Subject: Adapter card, PCIe slot to MCIO cable port

Hello,

Our workstation customers have spare PCIe slots but no free drive ports. We need an add-in card that turns a slot into one 38-position MCIO cable port for an NVMe drive. The drive has its own power lead. We expect to sell 20,000 a year.

The link is four lanes at 16 GT/s each way, through 85 ohm (±10%) pairs and up to 0.5 m of cable. The card must work in x4, x8 and x16 slots.

What it fits:
- PCIe CEM x4 slot: edge 34.3 mm long and 1.57 ±0.13 mm thick, 32 contacts a side at 1.0 mm, key 1.9 mm wide and 8.4 mm deep, centred 57.15 mm from the board's rear edge.
- A full-height rear opening: cover 18.42 mm wide and 120 mm long, one chassis screw, slots 20.32 mm apart.
- SFF-TA-1016 cable plug: two rows of 19 contacts at 0.6 mm, paddle 1.57 mm thick.

Air shrouds and heatsinks crowd the slot. Apart from the rear cover, card and plug must stay within 60 mm of the card edge's tip and 90 mm of the rear cover's outer face, with room for the cable to turn. Parts may stand 14.47 mm above the board and 2.67 mm below it. We want the plugged-in cable inside that too, so that the next slot stays usable.

People plug the cable in with the card fitted, pushing with up to 15 N. A snagged cable can pull 25 N toward the motherboard. Allow for 100 cable matings and 60 °C inside the case. A technician should be able to remove the card with a screwdriver.

Our target is a factory cost of about 10 dollars, packed.

We run our own electronics and final assembly lines. We buy from the usual trade suppliers: machining, moulding, die casting, sheet metal, plating, cables, circuit boards, connectors and fasteners.

Regards,
Product manager, storage accessories

The designer's answer:

**What the slot, the cable and the hand ask for**

The card edge, rear cover and cable port are fixed by standards. I am free to choose the circuit, the port's place and direction, the board's outline and how the board meets the cover. Three load cases matter:
- 15 N pressing the plug toward the board
- 25 N pulling the cable toward the motherboard
- the same 15 N if someone plugs the cable in before the card is in its slot

Positions on the board are x from its rear edge and y from the card edge's tip.

**1. No chip in the link**

A redriver would allow more cable loss, but it needs a supply from the slot, more parts and settings. The port stands only about 23 mm above the fingers, so the card adds little length to a 0.5 m cable. I choose a passive card, which also serves the 10 dollar aim. Link margin must be proved by test.

**2. The port faces out from the board**

- **Right-angle port on the upper edge.** The plug stands about 8.5 mm past its receptacle. On a 50 mm board it reaches 58.5 mm, which leaves 1.5 mm under the shroud for the cable's turn. Cutting the edge down by 25 mm would take the ground where the pairs fan out.
- **Right-angle port on the far end.** The board ends 81.2 mm from the cover's outer face. The plug would reach 89.7 mm, with 0.3 mm left for the turn.
- **Vertical port on the face.** The plug stays over the board, and 26.8 mm remains between the latch wall and the 60 mm limit.

The vertical port wins. Its price is height: a mated plug stands about 15.9 mm above the board.

**3. The port sits over the lanes**

Its middle is at x = 66.15, y = 28.8. Its 15.15 mm length lies wholly above the long part of the card edge, so the pairs run nearly straight up. The transmit pairs pass round both ends of the port to its far row. On the outer side they have 5.35 mm between the leg hole and the board's end. The receive pairs run on the bottom layer and rise through vias to the near row. This copper and the card edge's fingers aren't in the model yet and must be laid out before boards are ordered.

**4. Four-layer board, 79.3 × 50 × 1.57 mm**

Outer-layer pairs over two inner ground planes give the impedance control that a two-layer board of this thickness would make awkward. The material is FR4. The fingers get hard gold because they slide in the slot.

The board ends where the x4 edge ends. Its 50 mm height covers the upper fixing ear, which reaches y = 49.4. A corner tab reaches down to y = 4.5 to carry the lower screw at y = 10.4; the plain edge beside it, at y = 12.75, would miss that screw.

With the card seated, the section at the top of the key is 32.4 mm wide:
- Plug push: 15 × 20.4 / (32.4 × 1.57² / 6) = 23 MPa.
- Cable pull, 16.7 mm from the board's middle plane: 25 × 16.7 / 13.3 = 31 MPa.

The thinnest board, 1.44 mm, raises these to 27 and 37 MPa. Both are small against FR4's bending strength of about 345 MPa.

**5. A bought receptacle with legs through the board**

Tooling a 38-contact connector makes no sense at 20,000 a year. The catalogue part is rated for 200 matings and 85 °C. I take 2.2 mm legs, which come 0.63 mm through the board so the joints can be inspected. The series' 1.5 mm legs would not come through.

Four soldered legs keep most of the cable load off the contact joints. At the plug's top, 25 N puts 25 × 15.9 / 5.8 / 2 = 34 N on each leg of the lifted pair. Each leg has 1.9 × 1.57 = 3.0 mm² of soldered surface, so the solder sees about 11 MPa in shear.

**6. The cover carries the board on its own ears**

Separate angle pieces would add parts and screws. Instead, a lip on the cover's lower long edge carries two ears that lie under the board. The board's underside must sit 1.27 mm from that edge. With 0.86 mm sheet, the lip is therefore folded 0.41 mm inside it.

Bare sheet would hold only 1.7 turns of M3 thread. A 1 mm drawn collar brings the depth to 1.86 mm, about three full turns behind its rounded mouth.

The screws are M3 × 4. Their tips stand 2.43 mm below the board, or 2.56 mm with the thinnest board. ISO 7045 allows 0.24 mm more length, which would put them at 2.80 mm, past the 2.67 mm limit. An M3 × 5 would break it every time. The M3 × 4 is therefore ordered with 4.0 mm as its greatest length, which gives 4.0 − 1.44 = 2.56 mm at worst; the closer tolerance may cost a little more.

A second lip stiffens the upper edge. It is 3 mm high, so a 5 mm screwdriver blade passes it with 0.7 mm to spare.

**How each piece is made**

- **Board:** etched, laminated, drilled, plated, masked, gold plated, routed and bevelled. Routing asks for round inside corners, here 0.5 mm or more.
- **Bracket (the rear cover):** DC01 steel from a progressive die, tumbled and nickel plated. Laser cutting and a press brake would need several handled bends on each of 20,000 pieces, so the die serves the cost aim. It asks for one sheet thickness, reliefs at the lips' ends and rounded corners. The flange and tip bend along the rolling direction, so their inner radius is 0.7 mm against 0.5 mm at the lips.
- **Bought:** the receptacle (housing, shell and 38 contacts as one part) and two ISO 7045 screws, at most 4.0 mm long.

**Order of assembly**

1. Print solder paste through a 0.15 mm stencil. In the thickest board, 1.70 mm, a leg hole needs 1.04 mm³ of solder. A 4 mm square of paste, half of it metal, gives 1.2 mm³. It is shifted outward from the hole to clear the receptacle's feet and contact tails.
2. Place the receptacle from above, with posts and legs in their holes.
3. Reflow once, remove the pick-up cap and inspect.
4. Slide the bracket onto the board's rear end, ears underneath.
5. Drive the two screws from the component side, at an estimated 0.45 N·m.
6. Test for opens and shorts, confirm a x4 link and pack with the instructions.

**Check against the brief**

| Target | Verdict |
|---|---|
| Four lanes at 16 GT/s, 0.5 m cable | To be tested |
| Pairs 85 ohm ±10% | To be tested on first boards |
| x4, x8 and x16 slots | Met by the x4 card edge's outline: 34.3 mm long, key at 57.15 mm, no board beyond it. Its 32 contacts a side are still to be laid out |
| Full-height rear opening | Met: cover 18.42 × 120 mm, one screw slot |
| SFF-TA-1016 plug | Met: two rows of 19 contacts at 0.6 mm, 1.7 mm slot for the 1.57 mm paddle |
| Within 60 mm of the card edge's tip | Met by the board: 50 mm; cable turn to be tested |
| Within 90 mm of the cover's outer face | Met by the board: 81.2 mm; cable turn to be tested |
| Parts 14.47 mm above, 2.67 mm below | Above: met, 9.2 mm. Below: met, 2.56 mm at worst |
| Plugged-in cable inside 14.47 mm | Missed: the plug alone stands about 15.9 mm |
| 15 N plug push, card seated | Board at 23 MPa; whole card to be tested |
| 25 N cable pull | Solder at about 11 MPa; shell and joints to be tested |
| 100 matings, 60 °C | Met by the receptacle's ratings |
| Removal with a screwdriver | Met: one chassis screw, then pull |
| About 10 dollars | Not costed; served by the passive circuit, one reflow and the one-piece bracket. Parts, assembly, test and packing must be priced before release |

**Weak spots**

- **The next slot.** A neighbour with full-depth parts on its underside leaves 20.32 − 1.57 − 2.67 − 15.9 = 0.18 mm over the plug. In practice that slot suits only cards with a flat underside, and only if the cable turns beside the plug, not over it. To bring the cable inside 14.47 mm, a right-angle port must take this one's place, in a cut less than 25 mm deep in the upper edge, clear of the upper fixing ear. A trial layout must show a depth that lets the cable turn and the pairs still fan out.
- **Plugging in outside the slot.** Held by the bracket alone, the card puts 15 × 65.05 = 976 N·mm on two ears, about 495 MPa where they leave the lip. They will bend for good. The instructions packed with the card say to seat it first, but that doesn't close the matter: the ears must be widened and ribbed until the stress is below DC01's yield, which can be as low as 140 MPa. Width alone would take about 57 mm, more than the board's rear edge offers.
- **Receptacle footprint.** Leg, post and tail positions follow makers' outline drawings. They must be compared with the chosen supplier's dimensioned land pattern before boards are ordered.
- **Sideband signals.** Their contact order varies between cables, so the supported cables need listing.

The model that follows still has the upright port and the weak ears. Both changes must be made before we release the card. If the trial layout finds no room, would you accept a next slot that takes only cards with flat undersides, and only while the cable turns beside the plug?

design.py (build123d, millimetres) builds the pieces and their assembly, and ends with product, the parts list, where each made piece names the folder of its shop programs. Its other words: bodies: what moves as one, the first standing still; joins: how the copies of a body hold; order: each copy with the way it comes from, and how far; stands: false if it is held, hung or bolted down; mounted: what a wall, door or bench holds; part_of: the larger machine; yearly: how many are made in a year; spec: the ratings, loads, sizes and flows of such a product; tools: tool points with their payload.

FILE: design.py
"""Passive PCIe x4 to MCIO 4i adapter card with a full-height bracket."""
from math import radians, tan

from build123d import *


# Board: x from its bracket edge, y from the tip of the card edge, underside at z = 0
BOARD_L, BOARD_H, BOARD_T = 79.3, 50, 1.57
ROUTER_R = 0.5
# Card edge and keep-outs to PCIe CEM, x4
KEY_X, KEY_W, KEY_DEPTH = 57.15, 1.9, 8.4
TONGUE_X, TONGUE_CHAMFER = 45, 0.5
BEVEL_ANGLE, BEVEL_DEPTH = 20, 1.3
TAB_Y, SHOULDER_Y = 4.5, 12.75
CORNER_TAB_W = 15
GUARD_TAB_X, GUARD_TAB_W, GAP_TOP = 33.35, 7.65, 13.3
SCREW_X, SCREW_YS, SCREW_HOLE = 4.3, (10.4, 45.4), 3.2

# Bracket to PCIe CEM, full height: x across from the ear edge, y down from the flange, outer face at z = 0
SHEET, BEND_R = 0.86, 0.5
FLANGE_BEND_R = 0.7  # flange and tip are bent along the strip's rolling direction
BRACKET_L, BRACKET_W = 120, 18.42
FACE_TO_BOARD, FLANGE_TO_EDGE = 1.9, 104.86
EAR_SEAT = 1.27  # from the ear edge to the board's underside, 17.15 from the other edge
TIP_W, TIP_ROOT = 10.2, 112.75
TIP_ANGLE, TIP_BEND = 3, 115.5  # the tip leans outward and bears lightly on the chassis wall
FLANGE_W, FLANGE_REACH, FLANGE_SHIFT, JOG_START = 19.05, 11.43, 3.17, 3.5
SLOT_W, SLOT_FROM_FACE = 4.42, 5.08  # for the chassis screw, centred on the line of the ear edge
NOTCH_W, NOTCH_DEPTH, NOTCH_FROM_EDGE = 3.05, 4.2, 10.92  # for the chassis's locating pin
CORNER_R, FLANGE_R = 0.5, 1.2
LIP_H, LIP_START = 3, 6.5  # the upper edge's jog is shallow and runs into the lip's root
EAR_LIP_START = 15  # the lip that carries the ears
RELIEF_W, RELIEF_DEPTH = 0.9, 1.8  # reliefs at the lips' ends reach past the bend
EAR_W, EAR_R = 8, 2
THREAD, THREAD_PITCH, COLLAR_H = 3, 0.5, 1  # about three full turns of thread behind the collar's mouth
SCREW_L, HEAD_D, HEAD_H = 4, 5.6, 2.4  # ISO 7045

# Bought receptacle to SFF-TA-1016 (MCIO), 38 positions, vertical: origin on the board under the middle of its slot.
# Row B lies at the latch wall, contact 1 toward the bracket. Legs, posts and tails follow makers' outlines, not a dimensioned land pattern
PORT_X, PORT_Y = 66.15, 28.8
POSITIONS, PITCH = 19, 0.6
PORT_L, PORT_H, PORT_FRONT, PORT_BACK = 15.15, 7.4, -2.7, 4.4
SHELL_T, SHELL_R, SHELL_BOTTOM = 0.25, 0.5, 1
LATCH_WALL_H, LATCH_RETURN = 9.2, 2.5
LATCH_WINDOW, LATCH_PITCH, LATCH_Z = (2, 1.5), 5.1, 7.45
SIDE_WINDOW, SIDE_WINDOW_AT = (1.5, 1.4), (2.7, 5.4)
LANCE_WINDOW, LANCE_Y, LANCE_ROOT = (1.5, 2), 0.7, 1.7
LANCE_W, LANCE_L, LANCE_IN = 0.9, 1.5, 0.35
SKIRT_W, SKIRT_TOP, SKIRT_KNEE, SKIRT_BOTTOM, SKIRT_CUT = 12, 3.9, 2.6, 0.5, (-1.6, 2.3)
LEG_X, LEG_YS, LEG_W, LEG_L, LEG_HOLE = 7.3, (-3.3, 2.5), 0.7, 2.2, 1  # the legs come through the board
HOUSING_BACK, STANDOFF, FOOT = 2.3, 0.5, (1.4, 3)  # the feet stand clear of the solder paste
PADDLE_SLOT, PADDLE_FLOOR, LEAD_IN = (12.2, 1.7), 2.6, 0.2  # for a paddle of 1.57
POST_X, POST_Y, POST_D, POST_L, POST_HOLE = 6.55, -0.85, 1.2, 1.55, 1.3
CONTACT_W, CONTACT_T, CONTACT_R = 0.28, 0.15, 0.2
TOE_Y, HEEL_Y = 2.9, 1.8  # the tail lies flat between them and rises at 45 degrees to the stem
STEM_Y, CREST, CONTACT_TIP = 1.5, (0.6, 6.1), (1.1, 6.9)
GROOVE_W, GROOVE_Y, GROOVE_TOP = 0.38, 1.7, 7.1  # width of the grooves, their reach from the slot's middle and the height of their top

CONTACT_XS = [(i - (POSITIONS - 1) / 2) * PITCH for i in range(POSITIONS)]
CONTACT_PLACES = [Location((x, 0, 0), (0, 0, turn)) for turn in (0, 180) for x in CONTACT_XS]
LEGS = [(side * LEG_X, y) for y in LEG_YS for side in (-1, 1)]
POSTS = [(side * POST_X, POST_Y) for side in (-1, 1)]
EAR_YS = [FLANGE_TO_EDGE - y for y in SCREW_YS]
LIP_END = max(EAR_YS) + EAR_W / 2
EAR_HOLE_Z = FACE_TO_BOARD + SCREW_X
EAR_INSET = EAR_SEAT - SHEET
BEND = BEND_R + SHEET
TAPER = (BRACKET_W - TIP_W) / 2
NOTCH_X = BRACKET_W - NOTCH_FROM_EDGE - NOTCH_W / 2
RELIEFS = [(EAR_INSET, EAR_LIP_START - RELIEF_W / 2), (EAR_INSET, LIP_END + RELIEF_W / 2), (BRACKET_W, LIP_END + RELIEF_W / 2)]
FROM_BOTTOM = (Align.CENTER, Align.CENTER, Align.MIN)


def bent_strip(points, thickness, radius):
    """Section of a bent strip whose middle runs through the points."""
    with BuildSketch(mode=Mode.PRIVATE) as section:
        with BuildLine():
            FilletPolyline(*points, radius=radius + thickness / 2)
        trace(line_width=thickness)
    return section.sketch


def board_outline():
    gap_x = GUARD_TAB_X + GUARD_TAB_W
    gap_r = (TONGUE_X - gap_x) / 2
    with BuildSketch() as outline:
        Polygon((0, TAB_Y), (CORNER_TAB_W, TAB_Y), (CORNER_TAB_W, SHOULDER_Y), (GUARD_TAB_X, SHOULDER_Y),
                (GUARD_TAB_X, TAB_Y), (TONGUE_X, TAB_Y), (TONGUE_X, 0), (BOARD_L, 0), (BOARD_L, BOARD_H),
                (0, BOARD_H), align=None)
        fillet(outline.vertices().filter_by_position(Axis.Y, SHOULDER_Y, SHOULDER_Y), ROUTER_R)
        for x, w, top in ((gap_x + gap_r, 2 * gap_r, GAP_TOP), (KEY_X, KEY_W, KEY_DEPTH)):
            with Locations((x, 0)):
                SlotOverall(2 * top, w, rotation=90, mode=Mode.SUBTRACT)
        chamfer(outline.vertices().group_by(Axis.Y)[0], TONGUE_CHAMFER)
    return outline.sketch


def make_board():
    drop = BEVEL_DEPTH * tan(radians(BEVEL_ANGLE))
    with BuildPart() as board:
        extrude(board_outline(), BOARD_T)
        with BuildSketch(Plane.YZ):
            Polygon((0, 0), (BEVEL_DEPTH, 0), (0, drop), align=None)
            Polygon((0, BOARD_T), (0, BOARD_T - drop), (BEVEL_DEPTH, BOARD_T), align=None)
        extrude(amount=BOARD_L, mode=Mode.SUBTRACT)
        with Locations(*[(SCREW_X, y) for y in SCREW_YS]):
            Hole(SCREW_HOLE / 2)
        for places, d in ((LEGS, LEG_HOLE), (POSTS, POST_HOLE)):
            with Locations(*[(PORT_X + x, PORT_Y + y) for x, y in places]):
                Hole(d / 2)
    return board.part


def bracket_face():
    """The bracket's face seen from inside, up to the flange and without the lips."""
    top, root, ear_root = FLANGE_W - FLANGE_SHIFT, BRACKET_W - BEND, EAR_INSET + BEND
    with BuildSketch() as face:
        Polygon((-FLANGE_SHIFT, -SHEET), (top, -SHEET), (top, JOG_START), (root, LIP_START), (root, LIP_END),
                (BRACKET_W, LIP_END), (BRACKET_W, TIP_ROOT - TAPER), (BRACKET_W - TAPER, TIP_ROOT),
                (BRACKET_W - TAPER, BRACKET_L), (TAPER, BRACKET_L), (TAPER, TIP_ROOT), (0, TIP_ROOT - TAPER),
                (0, LIP_END), (ear_root, LIP_END), (ear_root, EAR_LIP_START), (0, EAR_LIP_START),
                (0, JOG_START + FLANGE_SHIFT), (-FLANGE_SHIFT, JOG_START), align=None)
        fillet(face.vertices().group_by(Axis.Y)[-1], FLANGE_R)
        with Locations(*RELIEFS):
            SlotOverall(2 * RELIEF_DEPTH, RELIEF_W, mode=Mode.SUBTRACT)
    return face.sketch


def flange_outline():
    """The top flange: x as on the face, y from the outer face outward."""
    with BuildSketch() as flange:
        with Locations((-FLANGE_SHIFT, FLANGE_BEND_R)):
            Rectangle(FLANGE_W, FLANGE_REACH - FLANGE_BEND_R, align=Align.MIN)
        with Locations((-FLANGE_SHIFT, SLOT_FROM_FACE)):
            SlotCenterToCenter(2 * FLANGE_SHIFT, SLOT_W, mode=Mode.SUBTRACT)
        mouth = flange.vertices().group_by(Axis.X)[0].sort_by(Axis.Y)[2]
        fillet([mouth, *flange.vertices().group_by(Axis.Y)[-1]], FLANGE_R)
        with Locations((NOTCH_X, FLANGE_REACH)):
            SlotOverall(2 * NOTCH_DEPTH, NOTCH_W, rotation=90, mode=Mode.SUBTRACT)
    return flange.sketch


def lip_outline(start, ears):
    """A lip beyond its bend: x from the outer face inward, y as on the face."""
    with BuildSketch() as lip:
        with Locations((BEND, start)):
            Rectangle(LIP_H - BEND, LIP_END - start, align=Align.MIN)
        if ears:
            with Locations(*[(BEND, y) for y in ears]):
                Rectangle(EAR_HOLE_Z + EAR_W / 2 - BEND, EAR_W, align=(Align.MIN, Align.CENTER))
            fillet(lip.vertices().group_by(Axis.X)[-1], EAR_R)
        fillet(lip.vertices().group_by(Axis.X)[1], CORNER_R)
    return lip.sketch


def make_bracket():
    mid = SHEET / 2
    kick = (BRACKET_L + SHEET - TIP_BEND) * tan(radians(TIP_ANGLE))
    with BuildPart() as bracket:
        with BuildSketch(Plane.YZ):  # the face, with the flange's bend and the kicked tip
            add(bent_strip([(-mid, -BEND), (-mid, mid), (TIP_BEND, mid), (BRACKET_L + SHEET, mid - kick)],
                           SHEET, FLANGE_BEND_R))
        extrude(amount=BRACKET_W, both=True)
        extrude(bracket_face(), BEND, both=True, mode=Mode.INTERSECT)
        with BuildSketch(Plane((0, 0, 0), x_dir=(1, 0, 0), z_dir=(0, 1, 0))):
            add(flange_outline())
        extrude(amount=-SHEET)
        for edge, inward, start, ears in ((EAR_INSET, 1, EAR_LIP_START, EAR_YS), (BRACKET_W, -1, LIP_START, [])):
            with BuildSketch(Plane.XZ.offset(-start)):
                with Locations((edge + inward * BEND, BEND)):
                    Circle(BEND)
                    Circle(BEND_R, mode=Mode.SUBTRACT)
                with Locations((edge + inward * BEND / 2, BEND / 2)):
                    Rectangle(BEND, BEND, mode=Mode.INTERSECT)
            extrude(amount=start - LIP_END)
            with BuildSketch(Plane.ZY.offset(-edge)):
                add(lip_outline(start, ears))
            extrude(amount=-inward * SHEET)
        with Locations(*[Plane.ZY.offset(-EAR_INSET) * Pos(EAR_HOLE_Z, y) for y in EAR_YS]):  # drawn and tapped collars
            Cylinder((THREAD + SHEET) / 2, COLLAR_H, align=FROM_BOTTOM)
            Cylinder(THREAD / 2, 2 * COLLAR_H, mode=Mode.SUBTRACT)
    return bracket.part


def make_screw():
    with BuildPart() as screw:
        Cylinder(HEAD_D / 2, HEAD_H, align=FROM_BOTTOM)
        fillet(screw.edges().sort_by(Axis.Z)[-1], HEAD_H / 2)
        with BuildSketch():
            Circle(THREAD / 2)
        extrude(amount=-SCREW_L)
        with BuildSketch(Plane.XY.offset(HEAD_H)):  # cross recess
            Rectangle(THREAD, 0.7)
            Rectangle(0.7, THREAD)
        extrude(amount=-HEAD_H / 2, mode=Mode.SUBTRACT)
    return screw.part


def make_receptacle_contact():
    mid = CONTACT_T / 2
    with BuildPart() as contact:
        with BuildSketch(Plane.YZ):
            add(bent_strip([(TOE_Y, mid), (HEEL_Y, mid), (STEM_Y, mid + HEEL_Y - STEM_Y),
                            (STEM_Y, PADDLE_FLOOR + CONTACT_R), CREST, CONTACT_TIP], CONTACT_T, CONTACT_R))
        extrude(amount=CONTACT_W / 2, both=True)
    return contact.part


def make_receptacle_housing():
    length, front = PORT_L - 2 * SHELL_T, PORT_FRONT + SHELL_T
    with BuildPart() as housing:
        with BuildSketch(Plane.XY.offset(STANDOFF)):
            with Locations((0, (front + HOUSING_BACK) / 2)):
                RectangleRounded(length, HOUSING_BACK - front, SHELL_R - SHELL_T)
        extrude(amount=PORT_H - STANDOFF)
        with GridLocations(length - FOOT[0], 0, 2, 1):
            Box(*FOOT, STANDOFF, align=FROM_BOTTOM)
        with BuildSketch():
            with Locations(*POSTS):
                Circle(POST_D / 2)
        extrude(amount=-POST_L)
        with Locations((0, 0, PADDLE_FLOOR)):
            Box(*PADDLE_SLOT, PORT_H, align=FROM_BOTTOM, mode=Mode.SUBTRACT)
        chamfer(housing.faces().sort_by(Axis.Z)[-1].inner_wires()[0].edges(), LEAD_IN)
        with Locations(*[(x, 0, PADDLE_FLOOR) for x in CONTACT_XS]):  # a groove for each beam
            Box(GROOVE_W, 2 * GROOVE_Y, GROOVE_TOP - PADDLE_FLOOR, align=FROM_BOTTOM, mode=Mode.SUBTRACT)
        with Locations(*[(x, y) for x in CONTACT_XS for y in (-STEM_Y, STEM_Y)]):  # the moulded-in stems
            Box(CONTACT_W, CONTACT_T, PADDLE_FLOOR, align=FROM_BOTTOM, mode=Mode.SUBTRACT)
        with Locations(*[(side * length / 2, LANCE_Y, LANCE_ROOT) for side in (-1, 1)]):  # pockets for the lances
            Box(2 * LANCE_IN + SHELL_T, LANCE_WINDOW[0], LANCE_L, align=FROM_BOTTOM, mode=Mode.SUBTRACT)
    return housing.part


def make_receptacle_shell():
    mid, depth = SHELL_T / 2, PORT_BACK - PORT_FRONT
    leg_in, leg_out, half = LEG_X - LEG_W / 2, LEG_X + LEG_W / 2, SKIRT_W / 2
    with BuildPart() as skirts:  # the long walls step across to the legs
        with BuildSketch(Plane.YZ):
            for wall, leg in zip((PORT_FRONT + mid, PORT_BACK - mid), LEG_YS):
                add(bent_strip([(wall, SKIRT_TOP), (wall, SKIRT_TOP - SHELL_T), (leg, SKIRT_KNEE), (leg, -LEG_L)],
                               SHELL_T, SHELL_T))
        extrude(amount=leg_out, both=True)
        with BuildSketch(Plane.XZ):
            Polygon((0, SKIRT_BOTTOM), (leg_in, SKIRT_BOTTOM), (leg_in, -LEG_L), (leg_out, -LEG_L),
                    (leg_out, SKIRT_BOTTOM), (half, SKIRT_KNEE), (half, SKIRT_TOP), (0, SKIRT_TOP), align=None)
            mirror(about=Plane.YZ)
        extrude(amount=depth, both=True, mode=Mode.INTERSECT)
    with BuildPart() as shell:  # folded from strip, drawn without its seam
        with BuildSketch():
            with Locations((0, (PORT_FRONT + PORT_BACK) / 2)):
                RectangleRounded(PORT_L, depth, SHELL_R)
                RectangleRounded(PORT_L - 2 * SHELL_T, depth - 2 * SHELL_T, SHELL_R - SHELL_T, mode=Mode.SUBTRACT)
        extrude(amount=LATCH_WALL_H)
        with BuildSketch(Plane.YZ) as side:
            step, (cut_front, cut_back) = PORT_BACK - LATCH_RETURN, SKIRT_CUT
            Polygon((cut_front, SHELL_BOTTOM), (cut_back, SHELL_BOTTOM), (cut_back, SKIRT_TOP), (PORT_BACK, SKIRT_TOP),
                    (PORT_BACK, LATCH_WALL_H), (step, LATCH_WALL_H), (step, PORT_H), (PORT_FRONT, PORT_H),
                    (PORT_FRONT, SKIRT_TOP), (cut_front, SKIRT_TOP), align=None)
            fillet([*side.vertices().group_by(Axis.Y)[0], side.vertices().group_by(Axis.Y)[-1].sort_by(Axis.X)[0]], SHELL_R)
            with Locations(SIDE_WINDOW_AT):
                Rectangle(*SIDE_WINDOW, mode=Mode.SUBTRACT)
            with Locations((LANCE_Y, LANCE_ROOT + LANCE_WINDOW[1] / 2)):
                Rectangle(*LANCE_WINDOW, mode=Mode.SUBTRACT)
        extrude(amount=PORT_L, both=True, mode=Mode.INTERSECT)
        with BuildSketch(Plane.XZ.offset(-PORT_BACK)):
            with Locations((-LATCH_PITCH / 2, LATCH_Z), (LATCH_PITCH / 2, LATCH_Z)):
                RectangleRounded(*LATCH_WINDOW, mid)
        extrude(amount=SHELL_T, mode=Mode.SUBTRACT)
        with BuildSketch(Plane.XZ.offset(-LANCE_Y)):  # lances lock the housing in
            x, top = PORT_L / 2, LANCE_ROOT + LANCE_L
            Polygon((x - SHELL_T, LANCE_ROOT), (x, LANCE_ROOT), (x - LANCE_IN, top), (x - LANCE_IN - SHELL_T, top), align=None)
            mirror(about=Plane.YZ)
        extrude(amount=LANCE_W / 2, both=True)
        add(skirts.part)
    return shell.part


if __name__ == "__main__":
    card = Location((0, 0, FLANGE_SHIFT + EAR_SEAT))
    port = card * Location((PORT_X, PORT_Y, BOARD_T))
    panel = card * Plane((-FACE_TO_BOARD, FLANGE_TO_EDGE, -EAR_SEAT), x_dir=(0, 0, 1), z_dir=(1, 0, 0)).location
    screw, contact = make_screw(), make_receptacle_contact()
    assembly = Compound(children=[
        card * make_board(),  # Board-1
        panel * make_bracket(),  # Bracket-1
        *[card * Location((SCREW_X, y, BOARD_T)) * screw for y in SCREW_YS],  # Screw
        port * make_receptacle_housing(),  # Receptacle housing-1
        port * make_receptacle_shell(),  # Receptacle shell-1
        *[port * place * contact for place in CONTACT_PLACES],  # Receptacle contact
    ])

RECEPTACLE = f"MCIO vertical receptacle, SFF-TA-1016, 38 positions, 85 ohm, 30 V 1.1 A, Zhaolong 12V2 series with {LEG_L} mm legs"
CONTACTS = [f"Receptacle contact-{i + 1}" for i in range(len(CONTACT_PLACES))]
product = {
    "name": "PCIe x4 to MCIO adapter card",
    "yearly": 20000,
    "pieces": {
        "Board": {"folder": "board", "material": "FR4", "finish": "#2fa070 plastic"},  # green solder mask
        "Bracket": {"folder": "bracket", "material": "steel DC01", "finish": "nickel"},
        "Screw": {"bought": f"ISO7045 M{THREAD}x{SCREW_L}"},  # ordered with 4.0 as the greatest length
        "Receptacle housing": {"bought": RECEPTACLE, "material": "LCP", "finish": "black plastic", "grams": 0.6},  # with its two contact carriers
        "Receptacle shell": {"bought": RECEPTACLE, "material": "stainless steel 304", "finish": "nickel", "grams": 0.6},
        "Receptacle contact": {"bought": RECEPTACLE, "material": "phosphor bronze", "finish": "gold", "grams": 0.003},  # thick gold on the crest only
    },
    "bodies": {"card": ["Bracket-1", "Board-1"]},
    "joins": [[copy, "Board-1", "solder"] for copy in ["Receptacle shell-1", *CONTACTS]],
    "order": [
        {"put": ["Board-1"]},
        {"put": ["Receptacle housing-1", "Receptacle shell-1", *CONTACTS], "from": [0, 0, 1], "travel": 10},
        {"put": ["Bracket-1"], "from": [-1, 0, 0], "travel": 15},
        {"put": ["Screw-1", "Screw-2"], "from": [0, 0, 1], "travel": 20},
    ],
    "stands": False,
    "mounted": ["Bracket-1"],  # the host's slot holds the card edge too, and takes most of the plug's loads
    "part_of": "computer",
    "spec": {
        "mates": [["Board-1", "PCIe card"], ["Bracket-1", "PCIe bracket"], ["Receptacle shell-1", "MCIO 38-position receptacle"]],
        "swap": {"pull": [0, 1, 0], "grip": "Bracket-1", "tools": True},
        "loads": [{"on": "Receptacle housing-1", "newtons": 15, "way": [0, 0, -1]},
                  {"on": "Receptacle shell-1", "newtons": 25, "way": [0, -1, 0]}],
        "watts": 0.1,  # at most, lost in the copper; the card draws no power
        "grams": 32,
    },
}
